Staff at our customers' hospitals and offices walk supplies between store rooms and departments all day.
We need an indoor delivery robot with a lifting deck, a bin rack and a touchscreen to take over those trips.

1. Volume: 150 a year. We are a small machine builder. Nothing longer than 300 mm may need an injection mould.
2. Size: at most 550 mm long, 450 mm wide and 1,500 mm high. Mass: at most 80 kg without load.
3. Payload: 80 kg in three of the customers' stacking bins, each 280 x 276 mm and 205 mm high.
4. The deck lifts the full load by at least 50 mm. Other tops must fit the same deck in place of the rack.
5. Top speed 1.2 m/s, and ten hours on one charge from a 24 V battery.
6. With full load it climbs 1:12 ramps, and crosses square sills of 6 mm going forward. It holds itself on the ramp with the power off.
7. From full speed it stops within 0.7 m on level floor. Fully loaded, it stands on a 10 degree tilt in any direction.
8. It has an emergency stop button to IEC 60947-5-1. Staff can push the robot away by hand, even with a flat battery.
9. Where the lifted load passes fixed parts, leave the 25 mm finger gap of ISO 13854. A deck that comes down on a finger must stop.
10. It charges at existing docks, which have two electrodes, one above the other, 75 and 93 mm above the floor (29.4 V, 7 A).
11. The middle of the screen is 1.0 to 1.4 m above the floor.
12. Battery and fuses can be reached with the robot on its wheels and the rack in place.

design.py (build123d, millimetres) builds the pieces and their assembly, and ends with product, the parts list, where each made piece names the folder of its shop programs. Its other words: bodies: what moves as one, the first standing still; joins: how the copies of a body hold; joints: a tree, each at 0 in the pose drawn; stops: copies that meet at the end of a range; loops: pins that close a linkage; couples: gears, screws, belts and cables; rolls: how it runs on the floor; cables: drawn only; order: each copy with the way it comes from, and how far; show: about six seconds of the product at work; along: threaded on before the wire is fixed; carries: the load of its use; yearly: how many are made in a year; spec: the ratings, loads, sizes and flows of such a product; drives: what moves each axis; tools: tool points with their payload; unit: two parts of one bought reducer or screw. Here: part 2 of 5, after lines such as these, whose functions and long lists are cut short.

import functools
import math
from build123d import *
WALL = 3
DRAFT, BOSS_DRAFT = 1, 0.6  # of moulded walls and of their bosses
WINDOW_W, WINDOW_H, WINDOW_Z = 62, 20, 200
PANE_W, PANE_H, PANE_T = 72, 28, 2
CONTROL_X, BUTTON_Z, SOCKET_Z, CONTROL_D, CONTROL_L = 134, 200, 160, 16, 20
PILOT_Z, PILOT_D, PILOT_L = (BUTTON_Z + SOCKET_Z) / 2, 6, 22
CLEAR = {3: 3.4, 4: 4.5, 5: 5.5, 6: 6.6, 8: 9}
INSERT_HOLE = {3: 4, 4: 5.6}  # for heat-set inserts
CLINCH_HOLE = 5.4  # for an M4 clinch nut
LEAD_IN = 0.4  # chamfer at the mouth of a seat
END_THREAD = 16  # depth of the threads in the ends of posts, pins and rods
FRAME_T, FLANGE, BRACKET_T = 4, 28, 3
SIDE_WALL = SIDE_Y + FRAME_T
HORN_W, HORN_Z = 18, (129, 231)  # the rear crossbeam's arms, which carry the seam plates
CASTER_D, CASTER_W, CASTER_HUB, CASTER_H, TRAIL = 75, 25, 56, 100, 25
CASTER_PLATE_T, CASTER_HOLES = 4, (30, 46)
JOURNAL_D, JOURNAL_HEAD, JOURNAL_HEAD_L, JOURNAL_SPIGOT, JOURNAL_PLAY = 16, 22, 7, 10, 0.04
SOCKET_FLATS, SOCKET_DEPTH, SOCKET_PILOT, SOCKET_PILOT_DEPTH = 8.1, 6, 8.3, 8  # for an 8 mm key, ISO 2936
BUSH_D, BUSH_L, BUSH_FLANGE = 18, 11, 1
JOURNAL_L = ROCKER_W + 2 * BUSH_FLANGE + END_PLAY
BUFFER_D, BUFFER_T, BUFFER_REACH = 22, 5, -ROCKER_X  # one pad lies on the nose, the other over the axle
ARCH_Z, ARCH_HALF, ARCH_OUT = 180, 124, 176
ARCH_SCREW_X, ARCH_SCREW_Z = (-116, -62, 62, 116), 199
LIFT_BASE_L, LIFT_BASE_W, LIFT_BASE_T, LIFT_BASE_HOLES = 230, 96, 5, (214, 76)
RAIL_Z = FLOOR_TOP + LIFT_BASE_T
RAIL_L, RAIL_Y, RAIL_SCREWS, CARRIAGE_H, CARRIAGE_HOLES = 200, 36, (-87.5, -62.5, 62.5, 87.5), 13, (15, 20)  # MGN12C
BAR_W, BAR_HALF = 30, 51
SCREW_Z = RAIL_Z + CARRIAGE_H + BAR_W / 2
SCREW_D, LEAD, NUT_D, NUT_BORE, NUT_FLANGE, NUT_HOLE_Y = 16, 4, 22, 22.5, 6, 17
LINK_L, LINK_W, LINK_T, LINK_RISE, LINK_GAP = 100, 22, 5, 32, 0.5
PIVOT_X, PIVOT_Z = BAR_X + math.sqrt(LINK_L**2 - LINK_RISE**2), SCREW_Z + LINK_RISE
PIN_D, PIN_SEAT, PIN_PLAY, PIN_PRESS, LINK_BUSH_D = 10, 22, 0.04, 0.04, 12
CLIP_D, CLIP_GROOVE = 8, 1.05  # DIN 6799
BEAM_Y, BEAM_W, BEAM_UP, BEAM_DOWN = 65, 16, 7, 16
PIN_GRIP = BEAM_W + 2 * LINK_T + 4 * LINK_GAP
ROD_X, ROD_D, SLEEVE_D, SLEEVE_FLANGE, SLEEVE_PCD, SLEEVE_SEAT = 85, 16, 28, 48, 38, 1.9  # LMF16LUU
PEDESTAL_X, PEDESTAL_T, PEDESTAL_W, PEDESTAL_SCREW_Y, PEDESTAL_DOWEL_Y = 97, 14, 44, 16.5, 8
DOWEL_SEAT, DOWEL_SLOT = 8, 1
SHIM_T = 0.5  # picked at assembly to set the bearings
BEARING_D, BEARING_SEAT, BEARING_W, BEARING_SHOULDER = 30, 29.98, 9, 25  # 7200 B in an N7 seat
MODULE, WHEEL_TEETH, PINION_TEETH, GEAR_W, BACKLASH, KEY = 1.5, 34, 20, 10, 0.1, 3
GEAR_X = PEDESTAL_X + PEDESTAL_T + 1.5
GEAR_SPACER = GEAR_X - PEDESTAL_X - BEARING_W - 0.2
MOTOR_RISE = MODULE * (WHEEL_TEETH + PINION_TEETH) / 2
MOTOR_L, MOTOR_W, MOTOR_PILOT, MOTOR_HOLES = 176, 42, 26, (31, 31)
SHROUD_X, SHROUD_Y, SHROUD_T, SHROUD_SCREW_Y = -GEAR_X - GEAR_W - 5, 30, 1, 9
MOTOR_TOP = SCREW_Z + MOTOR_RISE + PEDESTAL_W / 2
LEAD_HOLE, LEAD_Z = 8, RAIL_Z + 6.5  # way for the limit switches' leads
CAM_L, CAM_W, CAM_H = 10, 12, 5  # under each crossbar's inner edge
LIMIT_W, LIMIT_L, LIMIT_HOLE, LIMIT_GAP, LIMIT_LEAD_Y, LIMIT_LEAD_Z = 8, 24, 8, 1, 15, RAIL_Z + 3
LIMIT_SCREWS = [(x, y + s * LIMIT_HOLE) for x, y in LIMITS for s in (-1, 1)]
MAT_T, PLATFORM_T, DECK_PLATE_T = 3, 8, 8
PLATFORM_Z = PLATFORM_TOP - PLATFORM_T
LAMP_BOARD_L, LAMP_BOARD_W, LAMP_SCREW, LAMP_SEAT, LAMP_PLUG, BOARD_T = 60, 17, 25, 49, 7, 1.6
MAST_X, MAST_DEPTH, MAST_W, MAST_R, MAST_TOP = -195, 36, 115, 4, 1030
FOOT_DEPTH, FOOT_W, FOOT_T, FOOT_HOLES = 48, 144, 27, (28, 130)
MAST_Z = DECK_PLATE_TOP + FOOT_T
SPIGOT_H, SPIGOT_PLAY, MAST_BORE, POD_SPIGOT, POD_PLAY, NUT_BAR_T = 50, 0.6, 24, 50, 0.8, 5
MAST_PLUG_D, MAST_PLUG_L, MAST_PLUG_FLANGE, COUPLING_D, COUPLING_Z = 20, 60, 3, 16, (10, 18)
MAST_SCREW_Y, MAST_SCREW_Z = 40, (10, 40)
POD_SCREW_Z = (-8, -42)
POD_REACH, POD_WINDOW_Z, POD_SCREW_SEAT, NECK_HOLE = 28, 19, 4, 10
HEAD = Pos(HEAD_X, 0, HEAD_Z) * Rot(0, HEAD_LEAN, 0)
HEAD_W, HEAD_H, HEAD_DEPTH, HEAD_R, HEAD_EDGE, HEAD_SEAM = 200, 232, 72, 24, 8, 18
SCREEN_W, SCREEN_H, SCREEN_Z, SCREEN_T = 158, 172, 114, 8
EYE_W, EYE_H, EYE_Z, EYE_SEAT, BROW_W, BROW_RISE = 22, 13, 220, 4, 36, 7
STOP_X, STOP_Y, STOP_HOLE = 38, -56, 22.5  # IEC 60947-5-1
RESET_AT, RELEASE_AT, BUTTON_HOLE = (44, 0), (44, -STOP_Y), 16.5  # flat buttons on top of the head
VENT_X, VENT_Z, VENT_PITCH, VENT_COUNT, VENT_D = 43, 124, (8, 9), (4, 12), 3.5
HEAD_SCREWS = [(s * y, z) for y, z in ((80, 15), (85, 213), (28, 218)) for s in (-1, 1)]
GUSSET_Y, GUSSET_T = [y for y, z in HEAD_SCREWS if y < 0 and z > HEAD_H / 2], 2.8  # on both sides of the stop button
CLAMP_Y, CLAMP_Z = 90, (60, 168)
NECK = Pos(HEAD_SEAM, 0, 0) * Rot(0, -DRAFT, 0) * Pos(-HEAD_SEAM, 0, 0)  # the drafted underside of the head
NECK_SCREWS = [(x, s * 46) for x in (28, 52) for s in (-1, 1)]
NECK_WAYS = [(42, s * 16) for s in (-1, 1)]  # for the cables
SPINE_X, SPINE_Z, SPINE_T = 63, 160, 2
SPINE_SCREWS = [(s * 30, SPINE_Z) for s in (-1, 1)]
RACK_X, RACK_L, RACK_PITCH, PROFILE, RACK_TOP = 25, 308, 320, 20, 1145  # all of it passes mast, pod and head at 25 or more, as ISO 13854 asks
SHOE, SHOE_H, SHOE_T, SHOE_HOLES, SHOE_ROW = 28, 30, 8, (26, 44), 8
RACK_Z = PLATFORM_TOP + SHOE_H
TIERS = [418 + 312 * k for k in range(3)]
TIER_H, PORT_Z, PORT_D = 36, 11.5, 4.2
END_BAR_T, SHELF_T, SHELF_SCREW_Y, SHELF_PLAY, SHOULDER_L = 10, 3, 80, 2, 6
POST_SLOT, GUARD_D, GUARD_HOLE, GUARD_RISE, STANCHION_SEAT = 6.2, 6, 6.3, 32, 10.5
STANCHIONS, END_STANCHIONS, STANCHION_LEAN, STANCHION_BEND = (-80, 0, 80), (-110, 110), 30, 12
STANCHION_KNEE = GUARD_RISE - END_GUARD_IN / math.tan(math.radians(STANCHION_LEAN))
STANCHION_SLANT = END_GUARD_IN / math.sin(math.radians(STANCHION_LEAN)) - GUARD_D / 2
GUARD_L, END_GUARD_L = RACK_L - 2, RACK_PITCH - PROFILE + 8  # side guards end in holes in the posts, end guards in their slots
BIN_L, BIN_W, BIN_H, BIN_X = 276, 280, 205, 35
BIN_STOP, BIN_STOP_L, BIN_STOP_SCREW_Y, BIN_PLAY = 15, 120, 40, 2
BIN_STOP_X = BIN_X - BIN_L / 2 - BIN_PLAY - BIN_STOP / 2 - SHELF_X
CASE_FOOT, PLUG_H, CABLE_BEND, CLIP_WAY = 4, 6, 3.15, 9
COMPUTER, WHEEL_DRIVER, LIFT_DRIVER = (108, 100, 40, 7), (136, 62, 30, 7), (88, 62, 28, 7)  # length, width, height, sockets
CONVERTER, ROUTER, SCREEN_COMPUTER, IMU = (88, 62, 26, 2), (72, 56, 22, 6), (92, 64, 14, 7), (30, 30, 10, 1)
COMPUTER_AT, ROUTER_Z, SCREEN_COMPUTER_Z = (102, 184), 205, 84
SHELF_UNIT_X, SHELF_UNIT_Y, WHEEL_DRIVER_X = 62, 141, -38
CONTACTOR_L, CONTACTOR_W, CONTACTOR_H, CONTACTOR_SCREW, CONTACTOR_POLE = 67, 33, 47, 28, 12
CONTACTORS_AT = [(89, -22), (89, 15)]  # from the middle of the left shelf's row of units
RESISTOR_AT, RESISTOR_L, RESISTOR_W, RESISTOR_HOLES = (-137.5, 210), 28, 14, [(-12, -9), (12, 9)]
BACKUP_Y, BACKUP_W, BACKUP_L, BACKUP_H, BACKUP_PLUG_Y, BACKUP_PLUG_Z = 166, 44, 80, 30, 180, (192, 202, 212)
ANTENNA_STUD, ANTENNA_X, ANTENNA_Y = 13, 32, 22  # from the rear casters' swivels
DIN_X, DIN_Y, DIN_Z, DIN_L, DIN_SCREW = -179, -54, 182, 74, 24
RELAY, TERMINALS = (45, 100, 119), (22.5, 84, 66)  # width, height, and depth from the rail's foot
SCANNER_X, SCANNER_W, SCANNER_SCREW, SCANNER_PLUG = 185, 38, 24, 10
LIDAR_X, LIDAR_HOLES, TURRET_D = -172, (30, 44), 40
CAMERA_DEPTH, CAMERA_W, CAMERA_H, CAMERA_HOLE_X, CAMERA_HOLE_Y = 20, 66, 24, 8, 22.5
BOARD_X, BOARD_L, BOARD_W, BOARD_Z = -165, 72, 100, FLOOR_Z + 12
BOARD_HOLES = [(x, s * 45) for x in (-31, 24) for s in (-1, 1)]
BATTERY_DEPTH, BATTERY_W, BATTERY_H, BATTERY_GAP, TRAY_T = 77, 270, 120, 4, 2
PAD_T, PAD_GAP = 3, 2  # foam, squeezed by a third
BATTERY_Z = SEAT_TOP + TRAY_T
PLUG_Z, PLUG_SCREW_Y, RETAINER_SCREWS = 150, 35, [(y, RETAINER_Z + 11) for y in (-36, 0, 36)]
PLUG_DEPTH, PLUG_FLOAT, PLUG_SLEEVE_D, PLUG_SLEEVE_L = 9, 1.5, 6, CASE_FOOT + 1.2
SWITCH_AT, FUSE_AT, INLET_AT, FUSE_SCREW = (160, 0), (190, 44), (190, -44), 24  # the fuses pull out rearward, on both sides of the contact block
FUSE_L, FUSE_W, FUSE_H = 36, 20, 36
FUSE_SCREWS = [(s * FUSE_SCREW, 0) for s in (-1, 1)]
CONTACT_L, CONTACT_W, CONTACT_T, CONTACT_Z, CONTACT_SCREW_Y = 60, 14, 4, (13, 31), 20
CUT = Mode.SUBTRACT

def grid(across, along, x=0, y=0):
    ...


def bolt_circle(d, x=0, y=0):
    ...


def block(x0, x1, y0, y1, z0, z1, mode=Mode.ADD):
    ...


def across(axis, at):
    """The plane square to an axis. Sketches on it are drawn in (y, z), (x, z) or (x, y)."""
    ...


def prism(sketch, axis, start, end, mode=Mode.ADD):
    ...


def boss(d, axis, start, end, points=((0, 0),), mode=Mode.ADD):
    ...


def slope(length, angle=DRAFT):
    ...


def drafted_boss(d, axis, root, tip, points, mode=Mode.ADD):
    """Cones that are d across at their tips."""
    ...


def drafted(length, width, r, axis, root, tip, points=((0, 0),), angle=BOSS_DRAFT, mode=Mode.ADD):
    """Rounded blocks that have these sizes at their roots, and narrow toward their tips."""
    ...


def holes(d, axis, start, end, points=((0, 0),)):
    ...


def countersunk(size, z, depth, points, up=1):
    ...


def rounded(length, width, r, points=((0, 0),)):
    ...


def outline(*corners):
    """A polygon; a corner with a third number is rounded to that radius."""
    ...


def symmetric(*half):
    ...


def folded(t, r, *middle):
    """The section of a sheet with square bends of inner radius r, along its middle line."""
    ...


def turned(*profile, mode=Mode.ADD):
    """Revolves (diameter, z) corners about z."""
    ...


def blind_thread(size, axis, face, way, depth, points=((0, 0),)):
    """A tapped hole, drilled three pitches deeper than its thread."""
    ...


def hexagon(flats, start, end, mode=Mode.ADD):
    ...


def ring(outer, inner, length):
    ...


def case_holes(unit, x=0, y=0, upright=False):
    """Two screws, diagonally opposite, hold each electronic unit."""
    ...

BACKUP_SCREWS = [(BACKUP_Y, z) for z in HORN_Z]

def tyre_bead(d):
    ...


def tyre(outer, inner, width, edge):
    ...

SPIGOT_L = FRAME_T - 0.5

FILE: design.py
def make_rocker_pin():
    """A screw draws its shoulder at z = 0 against the side frame while a key holds its head, which lies in the housing and sets the rocker's end play."""
    spigot, d, head = (size - JOURNAL_PLAY for size in (JOURNAL_SPIGOT, JOURNAL_D, JOURNAL_HEAD))
    end = JOURNAL_L + JOURNAL_HEAD_L
    with BuildPart() as part:
        turned((0, -SPIGOT_L), (spigot - 1, -SPIGOT_L), (spigot, 0.5 - SPIGOT_L), (spigot, 0), (d - 1, 0), (d, 0.5), (d, JOURNAL_L),
               (head - 1, JOURNAL_L), (head, JOURNAL_L + 0.5), (head, end), (0, end))
        blind_thread(6, "z", -SPIGOT_L, 1, END_THREAD)
        holes(SOCKET_PILOT, "z", end - SOCKET_PILOT_DEPTH, end)
        hexagon(SOCKET_FLATS, end - SOCKET_DEPTH, end, CUT)
    return part.part


def make_rocker_bush():
    with BuildPart() as part:
        turned((JOURNAL_D, -BUSH_L), (BUSH_D - 0.6, -BUSH_L), (BUSH_D + 0.04, 1 - BUSH_L), (BUSH_D + 0.04, 0), (24, 0), (24, BUSH_FLANGE), (JOURNAL_D, BUSH_FLANGE))
    return part.part


def make_bump_stop():
    with BuildPart() as part:
        boss(BUFFER_D, "z", 0, BUFFER_T)
    return part.part


ARCH_UNITS = [(WHEEL_DRIVER, WHEEL_DRIVER_X), (LIFT_DRIVER, SHELF_UNIT_X), (CONVERTER, -SHELF_UNIT_X)]


def make_driver_shelf():
    """Carries drivers, converter and contactors above a drive wheel. y = 0 lies on the side frame."""
    y = SHELF_UNIT_Y - SIDE_WALL
    screws = {p for unit, x in ARCH_UNITS for p in case_holes(unit, x, y)} | {(x + s * CONTACTOR_SCREW, y + out) for x, out in CONTACTORS_AT for s in (-1, 1)}
    with BuildPart() as part:
        prism(folded(FRAME_T, FRAME_T, (FRAME_T / 2, FLANGE), (FRAME_T / 2, FRAME_T / 2), (ARCH_OUT - SIDE_WALL, FRAME_T / 2)), "x", -ARCH_HALF, ARCH_HALF)
        prism(rounded(56, 36, 6), "z", 0, 30, CUT)  # way for the motor lead
        holes(CLEAR[4], "y", 0, FRAME_T, [(x, ARCH_SCREW_Z - ARCH_Z) for x in ARCH_SCREW_X])
        holes(4, "z", 0, FRAME_T, sorted(screws))
    return part.part


# ======== Casters


def make_caster_plate():
    """z = 0 is its top."""
    with BuildPart() as part:
        prism(rounded(46, 62, 6), "z", -CASTER_PLATE_T, 0)
        turned((0, -1), (38, -1), (38, -9, 2), (10, -9), (10, -16.1), (18, -16.1), (18, -19), (0, -19))  # ball race and king pin
        holes(CLEAR[6], "z", -CASTER_PLATE_T, 0, grid(*CASTER_HOLES))
    return part.part


def make_caster_fork():
    axle, inner = (-TRAIL, CASTER_D / 2 - CASTER_H), CASTER_W / 2 + 1.5
    with BuildPart() as part:
        boss(42, "z", -16, -9)
        for s in (-1, 1):
            leg = outline((12, -12), (-13, -12), (-TRAIL - 13, axle[1] - 10, 9), (-TRAIL + 6, axle[1] - 10, 9))
            prism(leg, "y", s * inner, s * (inner + 2.5))
            boss(13, "y", s * inner, s * (inner + 6), [axle])
        boss(8, "y", -inner, inner, [axle])
        holes(10.1, "z", -16, -9)
    return part.part


def make_caster_hub():
    side = CASTER_W / 2
    half = [(8.1, side + 1.3), (20, side + 1.3), (22, side - 6), (CASTER_HUB - 14, side - 6), (CASTER_HUB - 12, side), (CASTER_HUB, side)]
    with BuildPart() as part:
        turned(*[(d, -z) for d, z in half], *tyre_bead(CASTER_HUB), *reversed(half))
    return part.part


def make_caster_tyre():
    return tyre(CASTER_D, CASTER_HUB, CASTER_W, 6)


# ======== Lift


def make_lift_base():
    x = 2 * PEDESTAL_X + PEDESTAL_T
    with BuildPart() as part:
        prism(rounded(LIFT_BASE_L, LIFT_BASE_W, 4), "z", 0, LIFT_BASE_T)
        holes(4, "z", 0, LIFT_BASE_T, grid(*LIFT_BASE_HOLES))
        holes(3, "z", 0, LIFT_BASE_T, [(a, s * RAIL_Y) for a in RAIL_SCREWS for s in (-1, 1)] + LIMIT_SCREWS)
        holes(4, "z", 0, LIFT_BASE_T, grid(x, 2 * PEDESTAL_DOWEL_Y))
        countersunk(5, 0, LIFT_BASE_T, grid(x, 2 * PEDESTAL_SCREW_Y), up=-1)
    return part.part


def make_lift_rail():
    bores = [(25 * k + 12.5, 0) for k in range(-4, 4)]
    with BuildPart() as part:
        prism(symmetric((6, 0), (6, 4.5), (5, 5.5), (6, 6.5), (6, 8)), "x", -RAIL_L / 2, RAIL_L / 2)
        holes(3.5, "z", 0, 8, bores)
        holes(6, "z", 3.5, 8, bores)
    return part.part


def make_lift_carriage():
    with BuildPart() as part:
        block(-17.35, 17.35, -13.5, 13.5, 3, CARRIAGE_H)
        prism(symmetric((6.03, 0), (6.03, 4.5), (5.03, 5.5), (6.03, 6.5), (6.03, 8.03)), "x", -18, 18, CUT)
        holes(3, "z", CARRIAGE_H - 3.5, CARRIAGE_H, grid(*CARRIAGE_HOLES))
    return part.part


BAR_COUNTERBORE, COUNTERBORE = 3, 4.5  # for M3 and M4 cap screws
NUT_SCREWS = [(s * NUT_HOLE_Y, 0) for s in (-1, 1)]


def limit_cam():
    return Pos((CAM_L - BAR_W) / 2, 0) * symmetric((CAM_L / 2, -CAM_W / 2), (CAM_L / 2, CAM_W / 2))


def make_crossbar():
    """About the lead screw. The nut's flange bears on its -x face."""
    h = BAR_W / 2
    screws = [p for s in (-1, 1) for p in grid(*CARRIAGE_HOLES, 0, s * RAIL_Y)]
    with BuildPart() as part:
        block(-h, h, -BAR_HALF, BAR_HALF, -h, h)
        prism(limit_cam(), "z", -h - CAM_H, -h)
        holes(NUT_BORE, "x", -h, h)
        for s in (-1, 1):
            holes(PIN_D, "y", s * BAR_HALF, s * (BAR_HALF - PIN_SEAT - 1))
        chamfer([e for e in part.edges().filter_by(GeomType.CIRCLE) if abs(e.arc_center.Y) < 1 or abs(e.arc_center.Y) > BAR_HALF - 1], LEAD_IN)
        holes(3.3, "z", -h, h, screws)
        holes(6, "z", h - BAR_COUNTERBORE, h, screws)
        holes(CLEAR[4], "x", -h, h, NUT_SCREWS)
        holes(8, "x", h - COUNTERBORE, h, NUT_SCREWS)
    return part.part


def make_lift_nut():
    with BuildPart() as part:
        prism(rounded(46, 26, 10), "x", -NUT_FLANGE, 0)
        boss(NUT_D, "x", 0, 26)
        holes(SCREW_D + 0.2, "x", -NUT_FLANGE, 26)
        holes(4, "x", -NUT_FLANGE, 0, NUT_SCREWS)
    return part.part


def keyed_end(start):
    """Key seat and clip groove of a 10 shaft that points to -x; the gear begins at start."""
    end = start - GEAR_W
    block(end + 0.05, start, -KEY / 2, KEY / 2, PIN_D / 2 - 1.8, PIN_D, CUT)
    holes(PIN_D + 1, "x", end - 1.1, end - 0.05)
    boss(CLIP_D, "x", end - 1.1, end - 0.05)


def make_lead_screw():
    with BuildPart() as part:
        boss(SCREW_D, "x", SHIM_T - PEDESTAL_X, PEDESTAL_X - SHIM_T)
        boss(PIN_D + 0.01, "x", -PEDESTAL_X - BEARING_W, PEDESTAL_X + BEARING_W + 1)  # m5
        boss(PIN_D - 0.02, "x", -GEAR_X - GEAR_W - 3, 0)
        chamfer(part.edges().group_by(Axis.X)[0] + part.edges().group_by(Axis.X)[-1], 0.5)
        keyed_end(-GEAR_X)
    return part.part


def pedestal(top):
    """About the lead screw, with the bearing's seat open to x = 0."""
    foot, middle = RAIL_Z - SCREW_Z, PEDESTAL_T / 2
    with BuildPart() as part:
        block(0, PEDESTAL_T, -PEDESTAL_W / 2, PEDESTAL_W / 2, foot, top)
        holes(BEARING_SEAT, "x", 0, BEARING_W)
        chamfer(part.edges().filter_by(GeomType.CIRCLE).group_by(Axis.X)[0], LEAD_IN)
        holes(BEARING_SHOULDER, "x", 0, PEDESTAL_T)
        holes(4, "z", foot, foot + DOWEL_SEAT, [(middle, -PEDESTAL_DOWEL_Y)])
        with BuildSketch(across("z", foot)):  # the second dowel only clocks the block
            with Locations((middle, PEDESTAL_DOWEL_Y)):
                SlotCenterToCenter(DOWEL_SLOT, 4, rotation=90)
        extrude(amount=DOWEL_SEAT, mode=CUT)
        blind_thread(5, "z", foot, 1, 13, [(middle, s * PEDESTAL_SCREW_Y) for s in (-1, 1)])
    return part.part


def make_bearing_block():
    with BuildPart() as part:
        add(pedestal(BEARING_D / 2 + 4))
        holes(LEAD_HOLE, "x", 0, PEDESTAL_T, [(0, LEAD_Z - SCREW_Z)])
    return part.part


def make_cable_bush():
    with BuildPart() as part:
        turned((6.8, -PEDESTAL_T), (LEAD_HOLE - 0.1, -PEDESTAL_T), (LEAD_HOLE - 0.1, 0), (11, 0), (11, 1.5), (6.8, 1.5))
    return part.part


def make_motor_block():
    screws = grid(*MOTOR_HOLES, 0, MOTOR_RISE)
    with BuildPart() as part:
        add(pedestal(MOTOR_TOP - SCREW_Z))
        holes(MOTOR_PILOT, "x", 0, PEDESTAL_T, [(0, MOTOR_RISE)])
        chamfer(part.edges().filter_by(GeomType.CIRCLE).group_by(Axis.X)[0].sort_by(Axis.Z)[-1], LEAD_IN)
        holes(CLEAR[4], "x", 0, PEDESTAL_T, screws)
        holes(8, "x", PEDESTAL_T - COUNTERBORE, PEDESTAL_T, screws)
        blind_thread(3, "z", MOTOR_TOP - SCREW_Z, -1, 8, [(PEDESTAL_T / 2, s * SHROUD_SCREW_Y) for s in (-1, 1)])
    return part.part


SHROUD_SCREWS = [(-PEDESTAL_X - PEDESTAL_T / 2, s * SHROUD_SCREW_Y) for s in (-1, 1)]


def make_gear_guard():
    """z = 0 lies on the motor block."""
    t, x, y, back = SHROUD_T, SHROUD_X, SHROUD_Y, -PEDESTAL_X - PEDESTAL_T
    with BuildPart() as part:
        prism(folded(t, t, (back, -y), (x, -y), (x, y), (back, y)), "z", RAIL_Z + 1 - MOTOR_TOP, -4)
        prism(folded(t, t, (x, -10), (x, t / 2), (-PEDESTAL_X, t / 2)), "y", -PEDESTAL_W / 2, PEDESTAL_W / 2)
        holes(CLEAR[3], "z", 0, t, SHROUD_SCREWS)
    return part.part


def make_screw_bearing_outer():
    return ring(BEARING_D, 16.5, BEARING_W)


def make_screw_bearing_inner():
    return ring(16.4, PIN_D, BEARING_W)


def make_bearing_shim():
    return ring(16, PIN_D + 0.1, SHIM_T)


def make_lift_motor():
    """Gearbox, motor, brake and encoder, from the flange at x = 0."""
    with BuildPart() as part:
        prism(rounded(MOTOR_W, MOTOR_W, 3), "x", 0, 12)
        boss(MOTOR_W - 1, "x", 12, 42)
        prism(rounded(MOTOR_W, MOTOR_W, 3), "x", 42, 54)
        prism(rounded(40, 40, 6), "x", 54, MOTOR_L - 22)
        boss(38, "x", MOTOR_L - 22, MOTOR_L)
        boss(MOTOR_PILOT - 0.03, "x", -2, 0)
        for x in (MOTOR_L - 62, MOTOR_L - 36):  # plugs
            block(x - 7, x + 7, -7, 7, 20, 26)
        holes(15.1, "x", -2, 20)
        holes(4, "x", 0, 9, grid(*MOTOR_HOLES))
    return part.part


def make_lift_motor_shaft():
    start = PEDESTAL_X - GEAR_X
    with BuildPart() as part:
        boss(15, "x", -BEARING_W, 19.95)
        boss(PIN_D - 0.02, "x", start - GEAR_W - 3, 0)
        chamfer(part.edges().group_by(Axis.X)[0], 0.5)
        keyed_end(start)
    return part.part


KEYWAY_W, KEYWAY_TOP = KEY + 0.04, PIN_D / 2 + 1.4  # DIN 6885, width D10


def spur_gear(teeth):
    """Involute teeth, 20 degrees, with a tooth and the keyway on +x."""
    pitch = MODULE * teeth / 2
    base, tip, root = pitch * math.cos(math.radians(20)), pitch + MODULE, pitch - 1.25 * MODULE

    def involute(r):
        angle = math.acos(min(base / r, 1))
        return math.tan(angle) - angle

    def flank(k, side, r):
        angle = 2 * math.pi * k / teeth + side * ((math.pi * MODULE / 2 - BACKLASH) / (2 * pitch) + involute(pitch) - involute(r))
        return r * math.cos(angle), r * math.sin(angle)

    first = max(base, root)
    radii = [first + (tip - first) * (i / 4) ** 1.5 for i in range(5)]
    with BuildPart() as part:
        with BuildSketch():
            with BuildLine():
                for k in range(teeth):
                    for side in (-1, 1):
                        Spline([flank(k, side, r) for r in radii])
                        if first > root:
                            Line(flank(k, side, root), flank(k, side, first))
                    RadiusArc(flank(k, -1, tip), flank(k, 1, tip), -tip)
                    RadiusArc(flank(k, 1, root), flank(k + 1, -1, root), -root)
            make_face()
        extrude(amount=GEAR_W, dir=(0, 0, 1))
        holes(PIN_D, "z", 0, GEAR_W)
        block(0, KEYWAY_TOP, -KEYWAY_W / 2, KEYWAY_W / 2, 0, GEAR_W, CUT)
    return part.part


def make_lift_gear():
    return spur_gear(WHEEL_TEETH)


def make_lift_pinion():
    return spur_gear(PINION_TEETH)


def make_gear_key():
    with BuildPart() as part:
        block(PIN_D / 2 - 1.8, PIN_D / 2 - 1.8 + KEY, -KEY / 2, KEY / 2, 0, GEAR_W - 0.1)
    return part.part


SPACER_D, SPACER_BORE = 15, PIN_D + 0.1


def make_gear_spacer():
    return ring(SPACER_D, SPACER_BORE, GEAR_SPACER)


def make_link_spacer():
    return ring(SPACER_D, SPACER_BORE, BEAM_W)


def make_lift_link():
    with BuildPart() as part:
        with BuildSketch():
            with Locations((LINK_L / 2, 0)):
                SlotCenterToCenter(LINK_L, LINK_W)
        extrude(amount=LINK_T)
        holes(LINK_BUSH_D, "z", 0, LINK_T, [(0, 0), (LINK_L, 0)])
    return part.part


def make_link_bush():
    return ring(LINK_BUSH_D + 0.04, PIN_D, LINK_T)


PIN_END = PIN_GRIP + 3


def pin_shank():
    d = PIN_D - PIN_PLAY
    return [(d, 0), (d, PIN_GRIP), (CLIP_D, PIN_GRIP), (CLIP_D, PIN_GRIP + CLIP_GROOVE), (d, PIN_GRIP + CLIP_GROOVE), (d, PIN_END - 0.5), (d - 1, PIN_END), (0, PIN_END)]


def make_crossbar_pin():
    d = PIN_D + PIN_PRESS
    with BuildPart() as part:
        turned((0, -PIN_SEAT), (d - 0.6, -PIN_SEAT), (d, 1 - PIN_SEAT), (d, 0), *pin_shank())
    return part.part


PIN_HEAD_D, PIN_HEAD_T = 15, 3


def make_beam_pin():
    with BuildPart() as part:
        turned((0, -PIN_HEAD_T), (PIN_HEAD_D, -PIN_HEAD_T), (PIN_HEAD_D, 0), *pin_shank())
    return part.part


def make_lift_beam():
    """In the plane of the links: x along it, y up, the pins at y = 0."""
    end, eye = PIVOT_X + 11, 11
    with BuildPart() as part:
        half = [(ROD_X + 16, -BEAM_DOWN, 10), (end, -eye + 2, 8), (end, eye, 8), (ROD_X + 23, eye, 6), (ROD_X + 16, BEAM_UP, 8)]
        prism(symmetric(*half), "z", -BEAM_W / 2, BEAM_W / 2)
        holes(PIN_D, "z", -BEAM_W, BEAM_W, [(s * PIVOT_X, 0) for s in (-1, 1)])
        holes(CLEAR[8], "y", -BEAM_DOWN, BEAM_UP, [(s * ROD_X, 0) for s in (-1, 1)])
    return part.part


ROD_L = PLATFORM_Z - PIVOT_Z - BEAM_UP


def make_push_rod():
    with BuildPart() as part:
        boss(ROD_D, "z", 0, ROD_L)
        chamfer(part.edges().filter_by(GeomType.CIRCLE), 0.5)
        blind_thread(8, "z", 0, 1, END_THREAD)
        blind_thread(8, "z", ROD_L, -1, END_THREAD)
    return part.part


def make_linear_bearing():
    with BuildPart() as part:
        turned((ROD_D + 0.04, -64), (SLEEVE_D - 1, -64), (SLEEVE_D, -63.5), (SLEEVE_D, 0), (SLEEVE_FLANGE, 0), (SLEEVE_FLANGE, 6), (ROD_D + 0.04, 6))
        holes(CLEAR[4], "z", 0, 6, bolt_circle(SLEEVE_PCD))
        holes(7.5, "z", SLEEVE_SEAT, 6, bolt_circle(SLEEVE_PCD))
    return part.part


def make_limit_switch():
    """Flat inductive switch; the middle of its top sees the cam at 1. The crossbar stays three ranges above it, and rails and motor block 18 or more aside."""
    with BuildPart() as part:
        prism(rounded(LIMIT_W, LIMIT_L, 1), "z", 0, CARRIAGE_H - CAM_H - LIMIT_GAP)
        holes(CLEAR[3], "z", 0, CARRIAGE_H, [(0, s * LIMIT_HOLE) for s in (-1, 1)])
        holes(6, "z", 3.5, CARRIAGE_H, [(0, s * LIMIT_HOLE) for s in (-1, 1)])
    return part.part

# ======== Mast, pod and head

MAST_FRONT_SCREWS = [(s * MAST_SCREW_Y, MAST_SCREW_Z[0]) for s in (-1, 1)]
MAST_REAR_SCREWS = [(s * MAST_SCREW_Y, z) for z in MAST_SCREW_Z for s in (-1, 1)]
POD_SCREWS = [(s * MAST_SCREW_Y, z) for z in POD_SCREW_Z for s in (-1, 1)]


def mast_bore(play):
    return MAST_DEPTH - 2 * WALL - play, MAST_W - 2 * WALL - play


def make_mast_foot():
    depth, width = mast_bore(SPIGOT_PLAY)
    with BuildPart() as part:
        prism(rounded(FOOT_DEPTH, FOOT_W, 5), "z", -FOOT_T, 0)
        prism(rounded(depth, width, WALL), "z", 0, SPIGOT_H)
        holes(MAST_BORE, "z", -FOOT_T, SPIGOT_H)
        chamfer(part.edges().group_by(Axis.Z)[-1], 1)
        holes(CLEAR[6], "z", -FOOT_T, 0, grid(*FOOT_HOLES))
        blind_thread(5, "x", -depth / 2, 1, 10.5, MAST_FRONT_SCREWS)
        blind_thread(5, "x", depth / 2, -1, 10.5, MAST_REAR_SCREWS)
        for s in (-1, 1):
            blind_thread(5, "y", s * width / 2, -s, 10.5, [(0, MAST_SCREW_Z[0])])
    return part.part


def make_mast_socket():
    """Screwed into the deck plate from below"""
    with BuildPart() as part:
        hexagon(24, -MAST_PLUG_FLANGE, 0)
        turned((0, 0), (MAST_PLUG_D, 0), (MAST_PLUG_D, DECK_PLATE_T), (COUPLING_D, DECK_PLATE_T), (COUPLING_D, COUPLING_Z[1]), (0, COUPLING_Z[1]))
    return part.part


def make_mast_plug():
    """Ends the mast's harness, whose loop lets it hang 150 below the foot to be plugged in by hand"""
    low, high = COUPLING_Z
    with BuildPart() as part:
        turned((0, high), (COUPLING_D, high), (COUPLING_D, low), (MAST_PLUG_D, low), (MAST_PLUG_D, 24), (18, 26), (16, MAST_PLUG_L), (0, MAST_PLUG_L))
    return part.part


def make_mast():
    length = MAST_TOP - MAST_Z
    with BuildPart() as part:
        prism(rounded(MAST_DEPTH, MAST_W, MAST_R), "z", 0, length)
        prism(rounded(*mast_bore(0), MAST_R - WALL), "z", 0, length, CUT)
        holes(CLEAR[5], "x", -MAST_DEPTH, 0, MAST_FRONT_SCREWS)
        holes(CLEAR[5], "y", -MAST_W, MAST_W, [(0, MAST_SCREW_Z[0])])
        holes(CLEAR[5], "x", 0, MAST_DEPTH, MAST_REAR_SCREWS)
        holes(CLEAR[4], "x", 0, MAST_DEPTH, [(y, length + z) for y, z in POD_SCREWS])
    return part.part


POD_FRONT = -MAST_DEPTH / 2 - POD_REACH
POD_CAMERA_X = POD_FRONT + WALL + PANE_T + 1
POD_CAMERA_SCREWS = [(POD_CAMERA_X + CAMERA_HOLE_X, s * CAMERA_HOLE_Y) for s in (-1, 1)]
POD_ROOF = Pos(-MAST_X, 0, -MAST_TOP) * HEAD * NECK
POD_TOWERS = [(POD_ROOF * Pos(x, y, -NECK_HOLE / 2)).position for x, y in NECK_SCREWS]
SPIGOT_BACK, SPIGOT_WALL = mast_bore(0)[0] / 2, 4


def pod_body(wall):
    """The pod as a solid (wall 0) or the room in it, before its top is cut to the head's lean."""
    with BuildPart() as part:
        drafted(MAST_DEPTH + POD_REACH - 2 * wall, MAST_W - 2 * wall, MAST_R - wall, "z", wall, 80, [(-POD_REACH / 2, 0)], -DRAFT)
        front, low = POD_FRONT + wall - 0.1, wall - 0.1  # its chin is rounded
        prism(outline((front, low, MAST_R - wall), (MAST_DEPTH, low), (MAST_DEPTH, 90), (front - 3, 90)), "y", -MAST_W, MAST_W, Mode.INTERSECT)
    return part.part


def above_pod():
    with BuildPart() as part:
        block(-100, 200, -MAST_W, MAST_W, 0, 80)
    return POD_ROOF * part.part


def spigot_room():
    depth, width = mast_bore(POD_PLAY + 2 * WALL)
    front, back = -depth / 2, SPIGOT_BACK - SPIGOT_WALL
    with BuildPart() as part:
        drafted(back - front, width, 1, "z", 0, -POD_SPIGOT, [((front + back) / 2, 0)], -BOSS_DRAFT)
    return part.part


def make_pod_nut_bar():
    """Clamps the spigot's rear wall to the mast"""
    with BuildPart() as part:
        prism(rounded(2 * MAST_SCREW_Y + 18, 12, 2), "z", 0, NUT_BAR_T)
        holes(4, "z", 0, NUT_BAR_T, [(s * MAST_SCREW_Y, 0) for s in (-1, 1)])
    return part.part


def pod_moulding():
    """About the middle of the mast's top. Four hollow towers carry the head."""
    depth, width = mast_bore(POD_PLAY)
    with BuildPart() as spigot:
        drafted(depth + 1, width, WALL, "z", 0, -POD_SPIGOT, [(0.5, 0)])
        add(spigot_room(), mode=CUT)
        block(SPIGOT_BACK, MAST_DEPTH, -MAST_W, MAST_W, -POD_SPIGOT, 0, CUT)  # seats on the mast without draft
        chamfer(spigot.faces().sort_by(Axis.Z)[0].outer_wire().edges(), 0.8)
        holes(5, "x", 0, SPIGOT_BACK, POD_SCREWS)
    with BuildPart() as part:
        add(pod_body(0))
        add(pod_body(WALL), mode=CUT)
        add(spigot.part)
        for x, y, z in POD_TOWERS:
            drafted_boss(10, "z", 1, 80, [(x, y)])
            drafted(2.8, 9, 1, "z", 1, 70, [(x, math.copysign(MAST_W / 2 - 5, y))])  # rib to the wall
            drafted_boss(6, "z", 0, z - NECK_HOLE / 2 - 4, [(x, y)], CUT)
            drafted_boss(3, "z", z + NECK_HOLE, z - NECK_HOLE, [(x, y)], CUT)  # pilot for the drill
        drafted_boss(10, "z", 1, POD_WINDOW_Z - CAMERA_H / 2, POD_CAMERA_SCREWS)
        holes(CLEAR[3], "z", 0, 10, POD_CAMERA_SCREWS)
        drafted_boss(6.5, "z", 0, POD_SCREW_SEAT, POD_CAMERA_SCREWS, CUT)
        prism(rounded(20, 50, 5), "z", 0, WALL, CUT)  # cable way
        prism(rounded(WINDOW_W, WINDOW_H, 3, [(0, POD_WINDOW_Z)]), "x", POD_FRONT - 1, POD_FRONT + WALL, CUT)
        add(above_pod(), mode=CUT)
    return part.part


def make_sensor_pod():
    with BuildPart() as drill:
        turned((0, 0), (INSERT_HOLE[4], 0), (INSERT_HOLE[4], -NECK_HOLE), (0, -NECK_HOLE - 1.7))
    with BuildPart() as part:
        add(pod_moulding())
        with Locations(*[POD_ROOF * Pos(x, y) for x, y in NECK_SCREWS]):
            add(drill.part, mode=CUT)
    return part.part


def head_section(x, wall):
    inset = wall + slope(x - HEAD_SEAM)
    return across("x", x) * rounded(HEAD_W - 2 * inset, HEAD_H - 2 * inset, HEAD_R - inset, [(0, HEAD_H / 2)])


@functools.cache
def head_half(face, wall):
    """From the seam to the face at that x, as a solid (wall 0) or the room in it. x runs backward, z up from the underside."""
    end = face + math.copysign(wall, HEAD_SEAM - face)
    with BuildPart() as part:
        loft([head_section(HEAD_SEAM, wall), head_section(end, wall)], ruled=True)
        fillet(part.edges().filter_by_position(Axis.X, end - 0.1, end + 0.1), HEAD_EDGE - wall)
    return part.part


def brow(wall, end, edge):
    """The bulge over the camera, from the seam to end."""
    with BuildPart() as part:
        drafted(BROW_W - 2 * wall, 35 - 2 * wall, 6 - wall, "x", HEAD_SEAM, end, [(0, HEAD_H + BROW_RISE - 17.5)], DRAFT)
        fillet(part.edges().filter_by_position(Axis.X, end - 0.1, end + 0.1), edge)
    return part.part


def seam_lip(outer, inner, height):
    """The ring between two depths of the wall that locates one shell in the other."""
    with BuildPart() as part:
        for wall, mode in ((outer, Mode.ADD), (inner, CUT)):
            prism(rounded(HEAD_W - 2 * wall, HEAD_H - 2 * wall, HEAD_R - wall, [(0, HEAD_H / 2)]), "x", HEAD_SEAM, HEAD_SEAM + height, mode)
    return part.part


CLAMP_X = WALL + SCREEN_T + PAD_GAP
CLAMP_SCREWS = [(s * CLAMP_Y, z) for z in CLAMP_Z for s in (-1, 1)]


def make_head_front_shell():
    with BuildPart() as part:
        add([head_half(0, 0), brow(0, 0, 4)])
        add([head_half(0, WALL), brow(WALL, WALL, 1)], mode=CUT)
        add(seam_lip(1.7, WALL, 2))
        block(HEAD_SEAM, HEAD_DEPTH, -BROW_W / 2, BROW_W / 2, HEAD_H / 2, HEAD_H, CUT)
        for top, screws in ((HEAD_SEAM, HEAD_SCREWS), (CLAMP_X, CLAMP_SCREWS)):
            drafted_boss(7.6, "x", 2, top, screws)
            drafted_boss(3.2, "x", top, WALL, screws, CUT)
            drafted_boss(3.92, "x", top, top - 6, screws, CUT)
        prism(rounded(SCREEN_W, SCREEN_H, 3, [(0, SCREEN_Z)]), "x", 0, WALL, CUT)
        prism(rounded(EYE_W + 4, EYE_H + 4, 4, [(0, EYE_Z)]), "x", 2, EYE_SEAT)
        prism(rounded(EYE_W + 0.4, EYE_H + 0.4, 3.2, [(0, EYE_Z)]), "x", 0, PANE_T, CUT)
        holes(8.4, "x", 0, EYE_SEAT, [(0, EYE_Z)])
    return part.part


HEAD_SCREW_SEAT = HEAD_SEAM + WALL


def head_rear_moulding():
    with BuildPart() as seats:  # square to the head bracket
        block(SPINE_X - 4, SPINE_X, -40, 40, SPINE_Z - 10, SPINE_Z + 10)
        boss(INSERT_HOLE[4], "x", SPINE_X, SPINE_X + 8, SPINE_SCREWS)
    root, tip = HEAD_DEPTH - 2, HEAD_SEAM + WALL
    with BuildPart() as gussets:
        drafted(GUSSET_T, HEAD_H, 1, "x", root, tip, [(y, HEAD_H / 2) for y in GUSSET_Y])
        prism(outline((tip, HEAD_H), (tip, HEAD_H - 30), (SPINE_X - 1, 184, 10), (SPINE_X - 1, 130), (root, 90), (root, HEAD_H)), "y", -HEAD_W, 0, Mode.INTERSECT)
        add(head_half(HEAD_DEPTH, 1), mode=Mode.INTERSECT)
    with BuildPart() as part:
        add([head_half(HEAD_DEPTH, 0), brow(0, HEAD_SEAM + WALL, 2)])
        add([head_half(HEAD_DEPTH, WALL), seam_lip(1.25, WALL + 1, 2.2)], mode=CUT)
        add(gussets.part)
        drafted_boss(10.6, "x", HEAD_DEPTH - 2, HEAD_SEAM, HEAD_SCREWS)
        drafted_boss(7, "x", HEAD_DEPTH, HEAD_SCREW_SEAT, HEAD_SCREWS, CUT)
        holes(CLEAR[3], "x", HEAD_SEAM, HEAD_SCREW_SEAT, HEAD_SCREWS)
        drafted_boss(9.5, "x", HEAD_DEPTH - 2, SPINE_X - 4, [(y, z + slope(SPINE_X - HEAD_SEAM)) for y, z in SPINE_SCREWS])
        add(NECK * seats.part, mode=CUT)
        with BuildSketch(Plane.XZ):
            with Locations((VENT_X, VENT_Z)):
                with GridLocations(*VENT_PITCH, *VENT_COUNT):
                    Circle(VENT_D / 2)
        extrude(amount=HEAD_W, both=True, mode=CUT)
    return part.part


def make_head_rear_shell():
    with BuildPart() as part:
        add(head_rear_moulding())
        holes(CLEAR[5], "z", 0, 2 * WALL, NECK_SCREWS)
        holes(MAST_BORE, "z", 0, 2 * WALL, NECK_WAYS)
        holes(STOP_HOLE, "z", HEAD_H - WALL - 1, HEAD_H, [(STOP_X, STOP_Y)])
        holes(BUTTON_HOLE, "z", HEAD_H - WALL - 1, HEAD_H, [RESET_AT, RELEASE_AT])
    return part.part


def make_head_bracket():
    x, z = SPINE_X - SPINE_T / 2, WALL + SPINE_T / 2
    with BuildPart() as part:
        prism(folded(SPINE_T, SPINE_T, (HEAD_SEAM + 3, z), (x, z), (x, 170)), "y", -55, 55)
        prism(rounded(64, 62, 6, [(HEAD_SEAM + 2, 0)]), "z", 0, 10, CUT)  # cable way
        holes(CLEAR[4], "z", 0, 10, NECK_SCREWS)
        holes(CLEAR[5], "x", x - 2, x + 2, SPINE_SCREWS)
        holes(CLINCH_HOLE, "x", x - 2, x + 2, case_holes(SCREEN_COMPUTER, 0, SCREEN_COMPUTER_Z, upright=True))
    return part.part


def make_screen_clamp():
    with BuildPart() as part:
        prism(rounded(2 * CLAMP_Y + 10, 12, 2), "z", 0, SPINE_T)
        holes(CLEAR[3] + 0.4, "z", 0, SPINE_T, [(s * CLAMP_Y, 0) for s in (-1, 1)])
    return part.part


def make_screen_pad():
    with BuildPart() as part:
        prism(rounded(30, 12, 2), "z", 0, PAD_T)
    return part.part


def make_camera_window():
    with BuildPart() as part:
        prism(rounded(EYE_W, EYE_H, 3), "z", 0, PANE_T)
    return part.part


def make_touchscreen():
    with BuildPart() as part:
        prism(rounded(SCREEN_W + 10, SCREEN_H + 10, 3), "x", WALL, WALL + SCREEN_T)
        prism(rounded(SCREEN_W - 1, SCREEN_H - 1, 2.5), "x", 0.5, WALL)
        block(WALL + SCREEN_T, WALL + SCREEN_T + 8, 56, 70, -8, 8)
    return part.part


def make_colour_camera():
    with BuildPart() as part:
        block(0, 8, -10, 10, -7, 7)
        boss(8, "x", -1.5, 0)
    return part.part


def make_speaker():
    with BuildPart() as part:
        prism(rounded(36, 112, 5), "z", 0, 15)
        prism(rounded(29, 105, 3), "z", 0, 2, CUT)
    return part.part


def make_stop_button():
    """z = 0 is the panel's face."""
    with BuildPart() as part:
        turned((0, -44), (20, -44), (20, -14), (22, -14), (22, 0), (28, 0), (28, 3), (22, 6), (22, 14), (0, 14))
        holes(12.1, "z", -4, 14)
    return part.part


def make_stop_button_knob():
    with BuildPart() as part:
        turned((0, 0), (12, 0), (12, 18), (25, 18), (25, 28), (35, 30), (35, 43, 7), (0, 45))
    return part.part


def panel_nut(d, flats, t):
    with BuildPart() as part:
        hexagon(flats, 0, t)
        holes(d, "z", 0, t)
    return part.part


def make_stop_button_nut():
    return panel_nut(22, 26, 5)


# ======== Rack and bins


def post_section():
    """20 x 20 slotted profile, slot 6."""
    h = PROFILE / 2
    slot = symmetric((POST_SLOT / 2, h + 1), (POST_SLOT / 2, h - 1.8), (5.5, h - 1.8), (5.5, h - 3.3), (2.8, h - 6))
    with BuildSketch() as shape:
        RectangleRounded(PROFILE, PROFILE, 1.5)
        with PolarLocations(0, 4):
            add(slot, mode=CUT)
        Circle(PORT_D / 2, mode=CUT)
    return shape.sketch


def rail_section():
    """20 x 36 profile with a slot 6 in each side and two screw ports."""
    h = PROFILE / 2
    with BuildSketch() as shape:
        RectangleRounded(PROFILE, TIER_H, 1.5)
        with Locations((-h, 0), (h, 0)):
            Rectangle(6, 6, mode=CUT)
        with Locations((-4.75, 0), (4.75, 0)):
            RectangleRounded(6.5, 11, 1, mode=CUT)
        with GridLocations(12.4, 2 * PORT_Z + 0.5, 2, 2):
            RectangleRounded(3.6, 8.5, 1, mode=CUT)
        with Locations((0, -PORT_Z), (0, PORT_Z)):
            Circle(PORT_D / 2, mode=CUT)
    return shape.sketch


def make_rack_post():
    with BuildPart() as part:
        prism(post_section(), "z", 0, RACK_TOP - RACK_Z)
        holes(5, "z", 0, 15)
        holes(CLEAR[5], "x", -PROFILE, PROFILE, [(0, z + s * PORT_Z - RACK_Z) for z in TIERS for s in (-1, 1)])
        holes(GUARD_HOLE, "x", -PROFILE, PROFILE, [(0, z + TIER_H / 2 + GUARD_RISE - RACK_Z) for z in TIERS])
    return part.part


def make_rack_rail():
    half = (RACK_L - PROFILE) / 2
    with BuildPart() as part:
        prism(rail_section(), "x", -half, half)
        for s in (-1, 1):
            holes(5, "x", s * half, s * (half - 14), [(0, -PORT_Z), (0, PORT_Z)])
        holes(GUARD_HOLE, "z", TIER_H / 2 - STANCHION_SEAT, TIER_H / 2, [(x, 0) for x in STANCHIONS])
    return part.part


def make_rack_end_bar():
    """x across the robot, y up. A gusset at each end bears on the post."""
    post, h = RACK_PITCH / 2, TIER_H / 2
    end = post + PROFILE / 2
    with BuildPart() as part:
        prism(symmetric((post - 30, -h, 6), (post - 12, -h - 14, 2), (post - 3, -h - 14, 2), (post - 3, -h, 1), (end, -h, 3), (end, h, 3)), "z", 0, END_BAR_T)
        holes(CLEAR[5], "z", 0, END_BAR_T, grid(RACK_PITCH, 2 * PORT_Z))
        holes(5, "z", 0, END_BAR_T, [(s * SHELF_SCREW_Y, 0) for s in (-1, 1)])
        holes(GUARD_HOLE, "y", h - STANCHION_SEAT, h, [(x, END_BAR_T / 2) for x in END_STANCHIONS])
    return part.part


def make_shelf():
    """A slatted pan. Its open corners let a key down to the screws of the rack's feet."""
    t = SHELF_T
    x, y, side = (RACK_L + PROFILE - SHELF_PLAY - t) / 2, (RACK_PITCH - PROFILE - t) / 2 - 1, RACK_L / 2 - 15
    with BuildPart() as part:
        prism(folded(t, t, (-x, 30), (-x, t / 2), (x, t / 2), (x, 30)), "y", -105, 105)
        prism(folded(t, t, (-y, 30), (-y, t / 2), (y, t / 2), (y, 30)), "x", -side, side)
        prism(rounded(16, 116, 6, [(36 * k, s * 68) for k in range(-3, 4) for s in (-1, 1)]), "z", 0, t, CUT)
        holes(CLEAR[6], "x", -x - t, x + t, [(s * SHELF_SCREW_Y, TIER_H / 2) for s in (-1, 1)])
        holes(CLEAR[5], "z", 0, t, grid(2 * BIN_STOP_X, 2 * BIN_STOP_SCREW_Y))
    return part.part


def make_bin_stop():
    """Keeps a bin from sliding forward, and the top one 39 from the head at full lift"""
    with BuildPart() as part:
        block(-BIN_STOP / 2, BIN_STOP / 2, -BIN_STOP_L / 2, BIN_STOP_L / 2, -BIN_STOP / 2, BIN_STOP / 2)
        holes(5, "z", -BIN_STOP, BIN_STOP, [(0, s * BIN_STOP_SCREW_Y) for s in (-1, 1)])
    return part.part


SHOE_SCREW_SEAT = 12


def make_rack_foot():
    """The post stands on the origin; the toe points to +y. Each corner uses the row of holes that a driver reaches past the end guard."""
    reach = SHOE_HOLES[-1] + 10
    with BuildPart() as part:
        prism(rounded(SHOE, reach + SHOE / 2, 3, [(0, (reach - SHOE / 2) / 2)]), "z", 0, SHOE_T)
        prism(rounded(SHOE, SHOE, 3), "z", 0, SHOE_H)
        holes(CLEAR[5], "z", 0, SHOE_H)
        holes(10, "z", 0, SHOE_SCREW_SEAT)
        holes(CLEAR[6] + 0.4, "z", 0, SHOE_T, [(s * SHOE_ROW, y) for y in SHOE_HOLES for s in (-1, 1)])
    return part.part


def make_post_cap():
    with BuildPart() as part:
        prism(rounded(PROFILE, PROFILE, 1.5), "z", 0, 2)
        boss(PORT_D + 0.04, "z", -7, 0)
    return part.part


def make_guard_rail():
    with BuildPart() as part:
        boss(GUARD_D, "x", -GUARD_L / 2, GUARD_L / 2)
    return part.part


def make_end_guard_rail():
    with BuildPart() as part:
        boss(GUARD_D, "x", -END_GUARD_L / 2, END_GUARD_L / 2)
    return part.part


def make_end_stanchion():
    """Stands in an end bar, and leans toward +x to meet its guard."""
    lean = math.radians(STANCHION_LEAN)
    tip = STANCHION_SLANT * math.sin(lean), STANCHION_KNEE + STANCHION_SLANT * math.cos(lean)
    with BuildPart() as part:
        with BuildLine(Plane.XZ):
            FilletPolyline((0, -STANCHION_SEAT), (0, STANCHION_KNEE), tip, radius=STANCHION_BEND)
        with BuildSketch(across("z", -STANCHION_SEAT)):
            Circle(GUARD_D / 2)
        sweep()
    return part.part


def make_guard_stanchion():
    with BuildPart() as part:
        boss(GUARD_D, "z", -STANCHION_SEAT, GUARD_RISE - GUARD_D / 2)
    return part.part


def make_bin():
    rib, t = 7, 2.5
    length, width, grips = BIN_L - 2 * rib, BIN_W - 2 * rib, [(s * 62, BIN_H - 42) for s in (-1, 1)]
    with BuildPart() as part:
        prism(rounded(length, width, 6), "z", 0, BIN_H)
        for z, h in ((BIN_H - 4, 4), (BIN_H - 24, t), (44, t), (8, t)):
            prism(rounded(BIN_L, BIN_W, 10), "z", z, z + h)
        for s in (-1, 1):
            for x in (55, 100, 122):
                block(s * x - 2, s * x + 2, 0.5 - BIN_W / 2, BIN_W / 2 - 0.5, 9, BIN_H - 1)
            for y in (20, 124):
                block(0.5 - BIN_L / 2, BIN_L / 2 - 0.5, s * y - 2, s * y + 2, 9, BIN_H - 1)
            block(s * 100, s * 122, 0.5 - BIN_W / 2, BIN_W / 2 - 0.5, 112, 112 + t)  # ties between the corner ribs
        for x in (-28, 0, 28):  # short ribs under the rim
            block(x - 1.5, x + 1.5, 0.5 - BIN_W / 2, BIN_W / 2 - 0.5, BIN_H - 23, BIN_H - 1)
        prism(rounded(70 + 2 * t, 26 + 2 * t, 6 + t, grips), "x", 3 - BIN_L / 2, BIN_L / 2 - 3)  # beads round the hand holes
        prism(rounded(length - 2 * t, width - 2 * t, 4), "z", 3, BIN_H, CUT)
        prism(rounded(70, 26, 6, grips), "x", -BIN_L, BIN_L, CUT)
    return part.part


# ======== Electrics


def socket_pitch(unit):
    return 4 * (unit[0] // (4 * unit[3]))


def socket_at(unit, k):
    """The top of plug k on an electronic unit."""
    length, width, height, count = unit
    return (k - (count - 1) / 2) * socket_pitch(unit), 9 - width / 2, CASE_FOOT + height + PLUG_H


def case(unit):
    """A finned case on two feet, with a row of keyed plugs."""
    length, width, height, count = unit
    top = CASE_FOOT + height
    with BuildPart() as part:
        prism(rounded(length, width, 3), "z", CASE_FOOT, top)
        prism(rounded(20, width - 2, 3, [(s * (length / 2 + 2), 0) for s in (-1, 1)]), "z", 0, CASE_FOOT)
        holes(CLEAR[4], "z", 0, CASE_FOOT, case_holes(unit))
        for y in range(20 - width // 2, width // 2 - 6, 7):
            block(-length / 2, length / 2, y, y + 4, top - 4, top, CUT)
        prism(rounded(min(socket_pitch(unit) - 2, 14), 12, 1, [socket_at(unit, k)[:2] for k in range(count)]), "z", top, top + PLUG_H)
    return part.part


def make_main_computer():
    return case(COMPUTER)


def make_wheel_driver():
    return case(WHEEL_DRIVER)


def make_lift_driver():
    return case(LIFT_DRIVER)


def make_converter():
    return case(CONVERTER)


def make_router():
    return case(ROUTER)


def make_screen_computer():
    return case(SCREEN_COMPUTER)


def make_inertial_sensor():
    return case(IMU)


def make_antenna():
    with BuildPart() as part:
        turned((0, -ANTENNA_STUD), (6, -ANTENNA_STUD), (6, 0), (14, 0), (14, 10), (10, 14), (8, 58, 3), (0, 58))
    return part.part


def make_din_rail():
    """Top-hat rail 35 x 7.5, EN 60715."""
    with BuildPart() as part:
        prism(symmetric((13.5, 0), (13.5, 6.5), (17.5, 6.5), (17.5, 7.5), (12.5, 7.5), (12.5, 1)), "x", -DIN_L / 2, DIN_L / 2)
        holes(CLEAR[4], "z", 0, 1, [(s * DIN_SCREW, 0) for s in (-1, 1)])
    return part.part


def rail_module(width, height, depth):
    with BuildPart() as part:
        prism(symmetric((height / 2, 4), (height / 2, depth - 16), (22.5, depth - 16), (22.5, depth)), "x", -width / 2, width / 2)
        prism(symmetric((16.8, 0), (16.8, 6.5), (17.5, 6.5), (17.5, 7.5)), "x", -width, width, CUT)
    return part.part


def make_safety_relay():
    return rail_module(*RELAY)


def make_terminal_block():
    return rail_module(*TERMINALS)


CONTACTOR_SCREWS = [(s * CONTACTOR_SCREW, 0) for s in (-1, 1)]


def make_contactor():
    """A sealed contactor on two ears, with a shrouded terminal for each pole."""
    with BuildPart() as part:
        prism(rounded(CONTACTOR_L, 16, 4), "z", 0, CASE_FOOT)
        prism(rounded(45, CONTACTOR_W, 3), "z", 0, CONTACTOR_H)
        boss(12, "z", CONTACTOR_H, CONTACTOR_H + PLUG_H, [(s * CONTACTOR_POLE, 0) for s in (-1, 1)])
        holes(CLEAR[4], "z", 0, CASE_FOOT, CONTACTOR_SCREWS)
    return part.part


def make_precharge_resistor():
    """Both its leads leave toward +y."""
    with BuildPart() as part:
        prism(rounded(RESISTOR_W, RESISTOR_L, 1), "z", 0, RESISTOR_W)
        prism(rounded(12, 9, 2, RESISTOR_HOLES), "z", 0, CASE_FOOT)
        holes(CLEAR[4], "z", 0, CASE_FOOT, RESISTOR_HOLES)
    return part.part


def make_backup_battery():
    """x = 0 lies on the back of the rear crossbeam, and its three plugs point forward between the beam's arms."""
    middle = [(BACKUP_Y, sum(HORN_Z) / 2)]
    with BuildPart() as part:
        prism(rounded(BACKUP_W, BACKUP_L, 4, middle), "x", 0, BACKUP_H)
        prism(rounded(16, HORN_Z[1] - HORN_Z[0] + 14, 4, middle), "x", 0, CASE_FOOT)
        holes(CLEAR[4], "x", 0, CASE_FOOT, BACKUP_SCREWS)
        prism(rounded(10, 8, 1, [(BACKUP_PLUG_Y, z) for z in BACKUP_PLUG_Z]), "x", -PLUG_H, 0)
    return part.part


def make_signal_board():
    with BuildPart() as part:
        block(-BOARD_L / 2, BOARD_L / 2, -BOARD_W / 2, BOARD_W / 2, 0, BOARD_T)
        holes(3.2, "z", 0, BOARD_T, BOARD_HOLES)
    return part.part


def make_lidar():
    with BuildPart() as part:
        prism(rounded(58, 58, 6), "z", 0, 41)
        turned((0, 41), (TURRET_D, 41), (TURRET_D, 58), (TURRET_D - 4, 60), (TURRET_D - 2, 80), (TURRET_D, 80), (TURRET_D, 86, 2), (0, 86))
        holes(3, "z", 0, 7, grid(*LIDAR_HOLES))
    return part.part


def make_rear_lidar():
    """Stands in the slot; its plug reaches down through the upper plate."""
    with BuildPart() as part:
        prism(rounded(14, 2 * SCANNER_SCREW + 10, 4), "z", 0, CASE_FOOT)
        prism(rounded(SCANNER_W, SCANNER_W, 5), "z", 0, 22)
        turned((0, -FRAME_T), (SCANNER_PLUG, -FRAME_T), (SCANNER_PLUG, 0), (35, 0), (35, 35, 2), (0, 35))
        holes(CLEAR[3], "z", 0, CASE_FOOT, [(0, s * SCANNER_SCREW) for s in (-1, 1)])
    return part.part


def make_depth_camera():
    """It looks to -x from x = 0; its screws go in from -z."""
    with BuildPart() as part:
        prism(rounded(CAMERA_W, CAMERA_H, 5), "x", 0, CAMERA_DEPTH)
        holes(9, "x", 0, 1, [(y, 0) for y in (-22, 0, 22)])
        holes(3, "z", -CAMERA_H / 2, 7 - CAMERA_H / 2, [(CAMERA_HOLE_X, s * CAMERA_HOLE_Y) for s in (-1, 1)])
    return part.part


def make_battery():
    """x = 0 bears on the rear crossbeam."""
    with BuildPart() as part:
        block(BATTERY_GAP, BATTERY_DEPTH + BATTERY_GAP, -BATTERY_W / 2, BATTERY_W / 2, 0, BATTERY_H)
        fillet(part.edges(), 4)
        prism(rounded(20, 90, 3, [(s * 110, BATTERY_H / 2) for s in (-1, 1)]), "x", 0, BATTERY_GAP)
        prism(rounded(38, 16, 3, [(0, PLUG_Z - BATTERY_Z)]), "x", 0.5 - FRAME_T - PLUG_DEPTH, BATTERY_GAP)
        chamfer(part.edges().group_by(Axis.X)[0], 1)
    return part.part


def make_battery_plug():
    """Floats on two sleeves, and its mouth gathers the battery's nose from 3 mm aside."""
    with BuildPart() as part:
        prism(rounded(2 * PLUG_SCREW_Y + 16, 28, 3), "x", -CASE_FOOT, 0)
        prism(rounded(52, 28, 3), "x", -16, 0)
        prism(rounded(39, 17, 3), "x", -PLUG_DEPTH, 0, CUT)
        chamfer(part.faces().sort_by(Axis.X)[-1].inner_wires()[0].edges(), 2)
        holes(PLUG_SLEEVE_D + 2 * PLUG_FLOAT, "x", -CASE_FOOT, 0, [(s * PLUG_SCREW_Y, 0) for s in (-1, 1)])
    return part.part


def make_battery_plug_sleeve():
    with BuildPart() as part:
        boss(PLUG_SLEEVE_D, "z", 0, PLUG_SLEEVE_L)
        boss(14, "z", PLUG_SLEEVE_L - 1, PLUG_SLEEVE_L)
        holes(4.3, "z", 0, PLUG_SLEEVE_L)
    return part.part


def fused_box(fuse_t, fuse_w):
    """A blade fuse of that section stands 12 out of its +x end."""
    with BuildPart() as part:
        prism(rounded(2 * FUSE_SCREW + 12, 16, 3), "z", 0, CASE_FOOT)
        prism(rounded(FUSE_L, FUSE_W, 3), "z", 0, FUSE_H)
        prism(rounded(fuse_t, fuse_w, 1, [(0, (FUSE_H + CASE_FOOT) / 2)]), "x", FUSE_L / 2, FUSE_L / 2 + 12)
        holes(4, "z", 0, CASE_FOOT, FUSE_SCREWS)
    return part.part


def make_fuse_holder():
    return fused_box(8.9, 29.2)  # ISO 8820-3 type E


def make_charge_inlet():
    return fused_box(5.1, 19.1)  # ISO 8820-3 type C


def make_main_switch():
    with BuildPart() as part:
        prism(rounded(22, 30, 2), "z", 0, 22)
        turned((0, -18), (8, -18, 2), (8, -12), (12, -12), (12, 0), (0, 0))
    return part.part


def make_main_switch_nut():
    return panel_nut(12, 16, 3)


def panel_fitting(recess):
    """A 16 mm panel part; z = 0 is the panel's face."""
    with BuildPart() as part:
        turned((0, -CONTROL_L), (13, -CONTROL_L), (13, -10), (CONTROL_D, -10), (CONTROL_D, 0), (19, 0), (18, 1.5), (12, 1.5), (12, 1.5 - recess), (0, 1.5 - recess))
    return part.part


def make_power_button():
    return panel_fitting(-1)


def make_charging_socket():
    """Flush, so that the rear shell slides past it; the plug latches inside its bore."""
    return panel_fitting(8)


def make_brake_release():
    return panel_fitting(1)


def make_reset_button():
    return panel_fitting(0.5)


def make_pilot_lamp():
    with BuildPart() as part:
        turned((0, -PILOT_L), (5, -PILOT_L), (5, -10), (PILOT_D, -10), (PILOT_D, 0), (9.5, 0), (8.5, 1.2), (0, 1.2))
    return part.part


def make_pilot_lamp_nut():
    return panel_nut(PILOT_D, 10, 3)


def make_panel_nut():
    return panel_nut(CONTROL_D, 19, 3)


CONTACT_SCREWS = [(s * CONTACT_SCREW_Y, z) for z in CONTACT_Z for s in (-1, 1)]
STUDS = [(0, z) for z in CONTACT_Z]
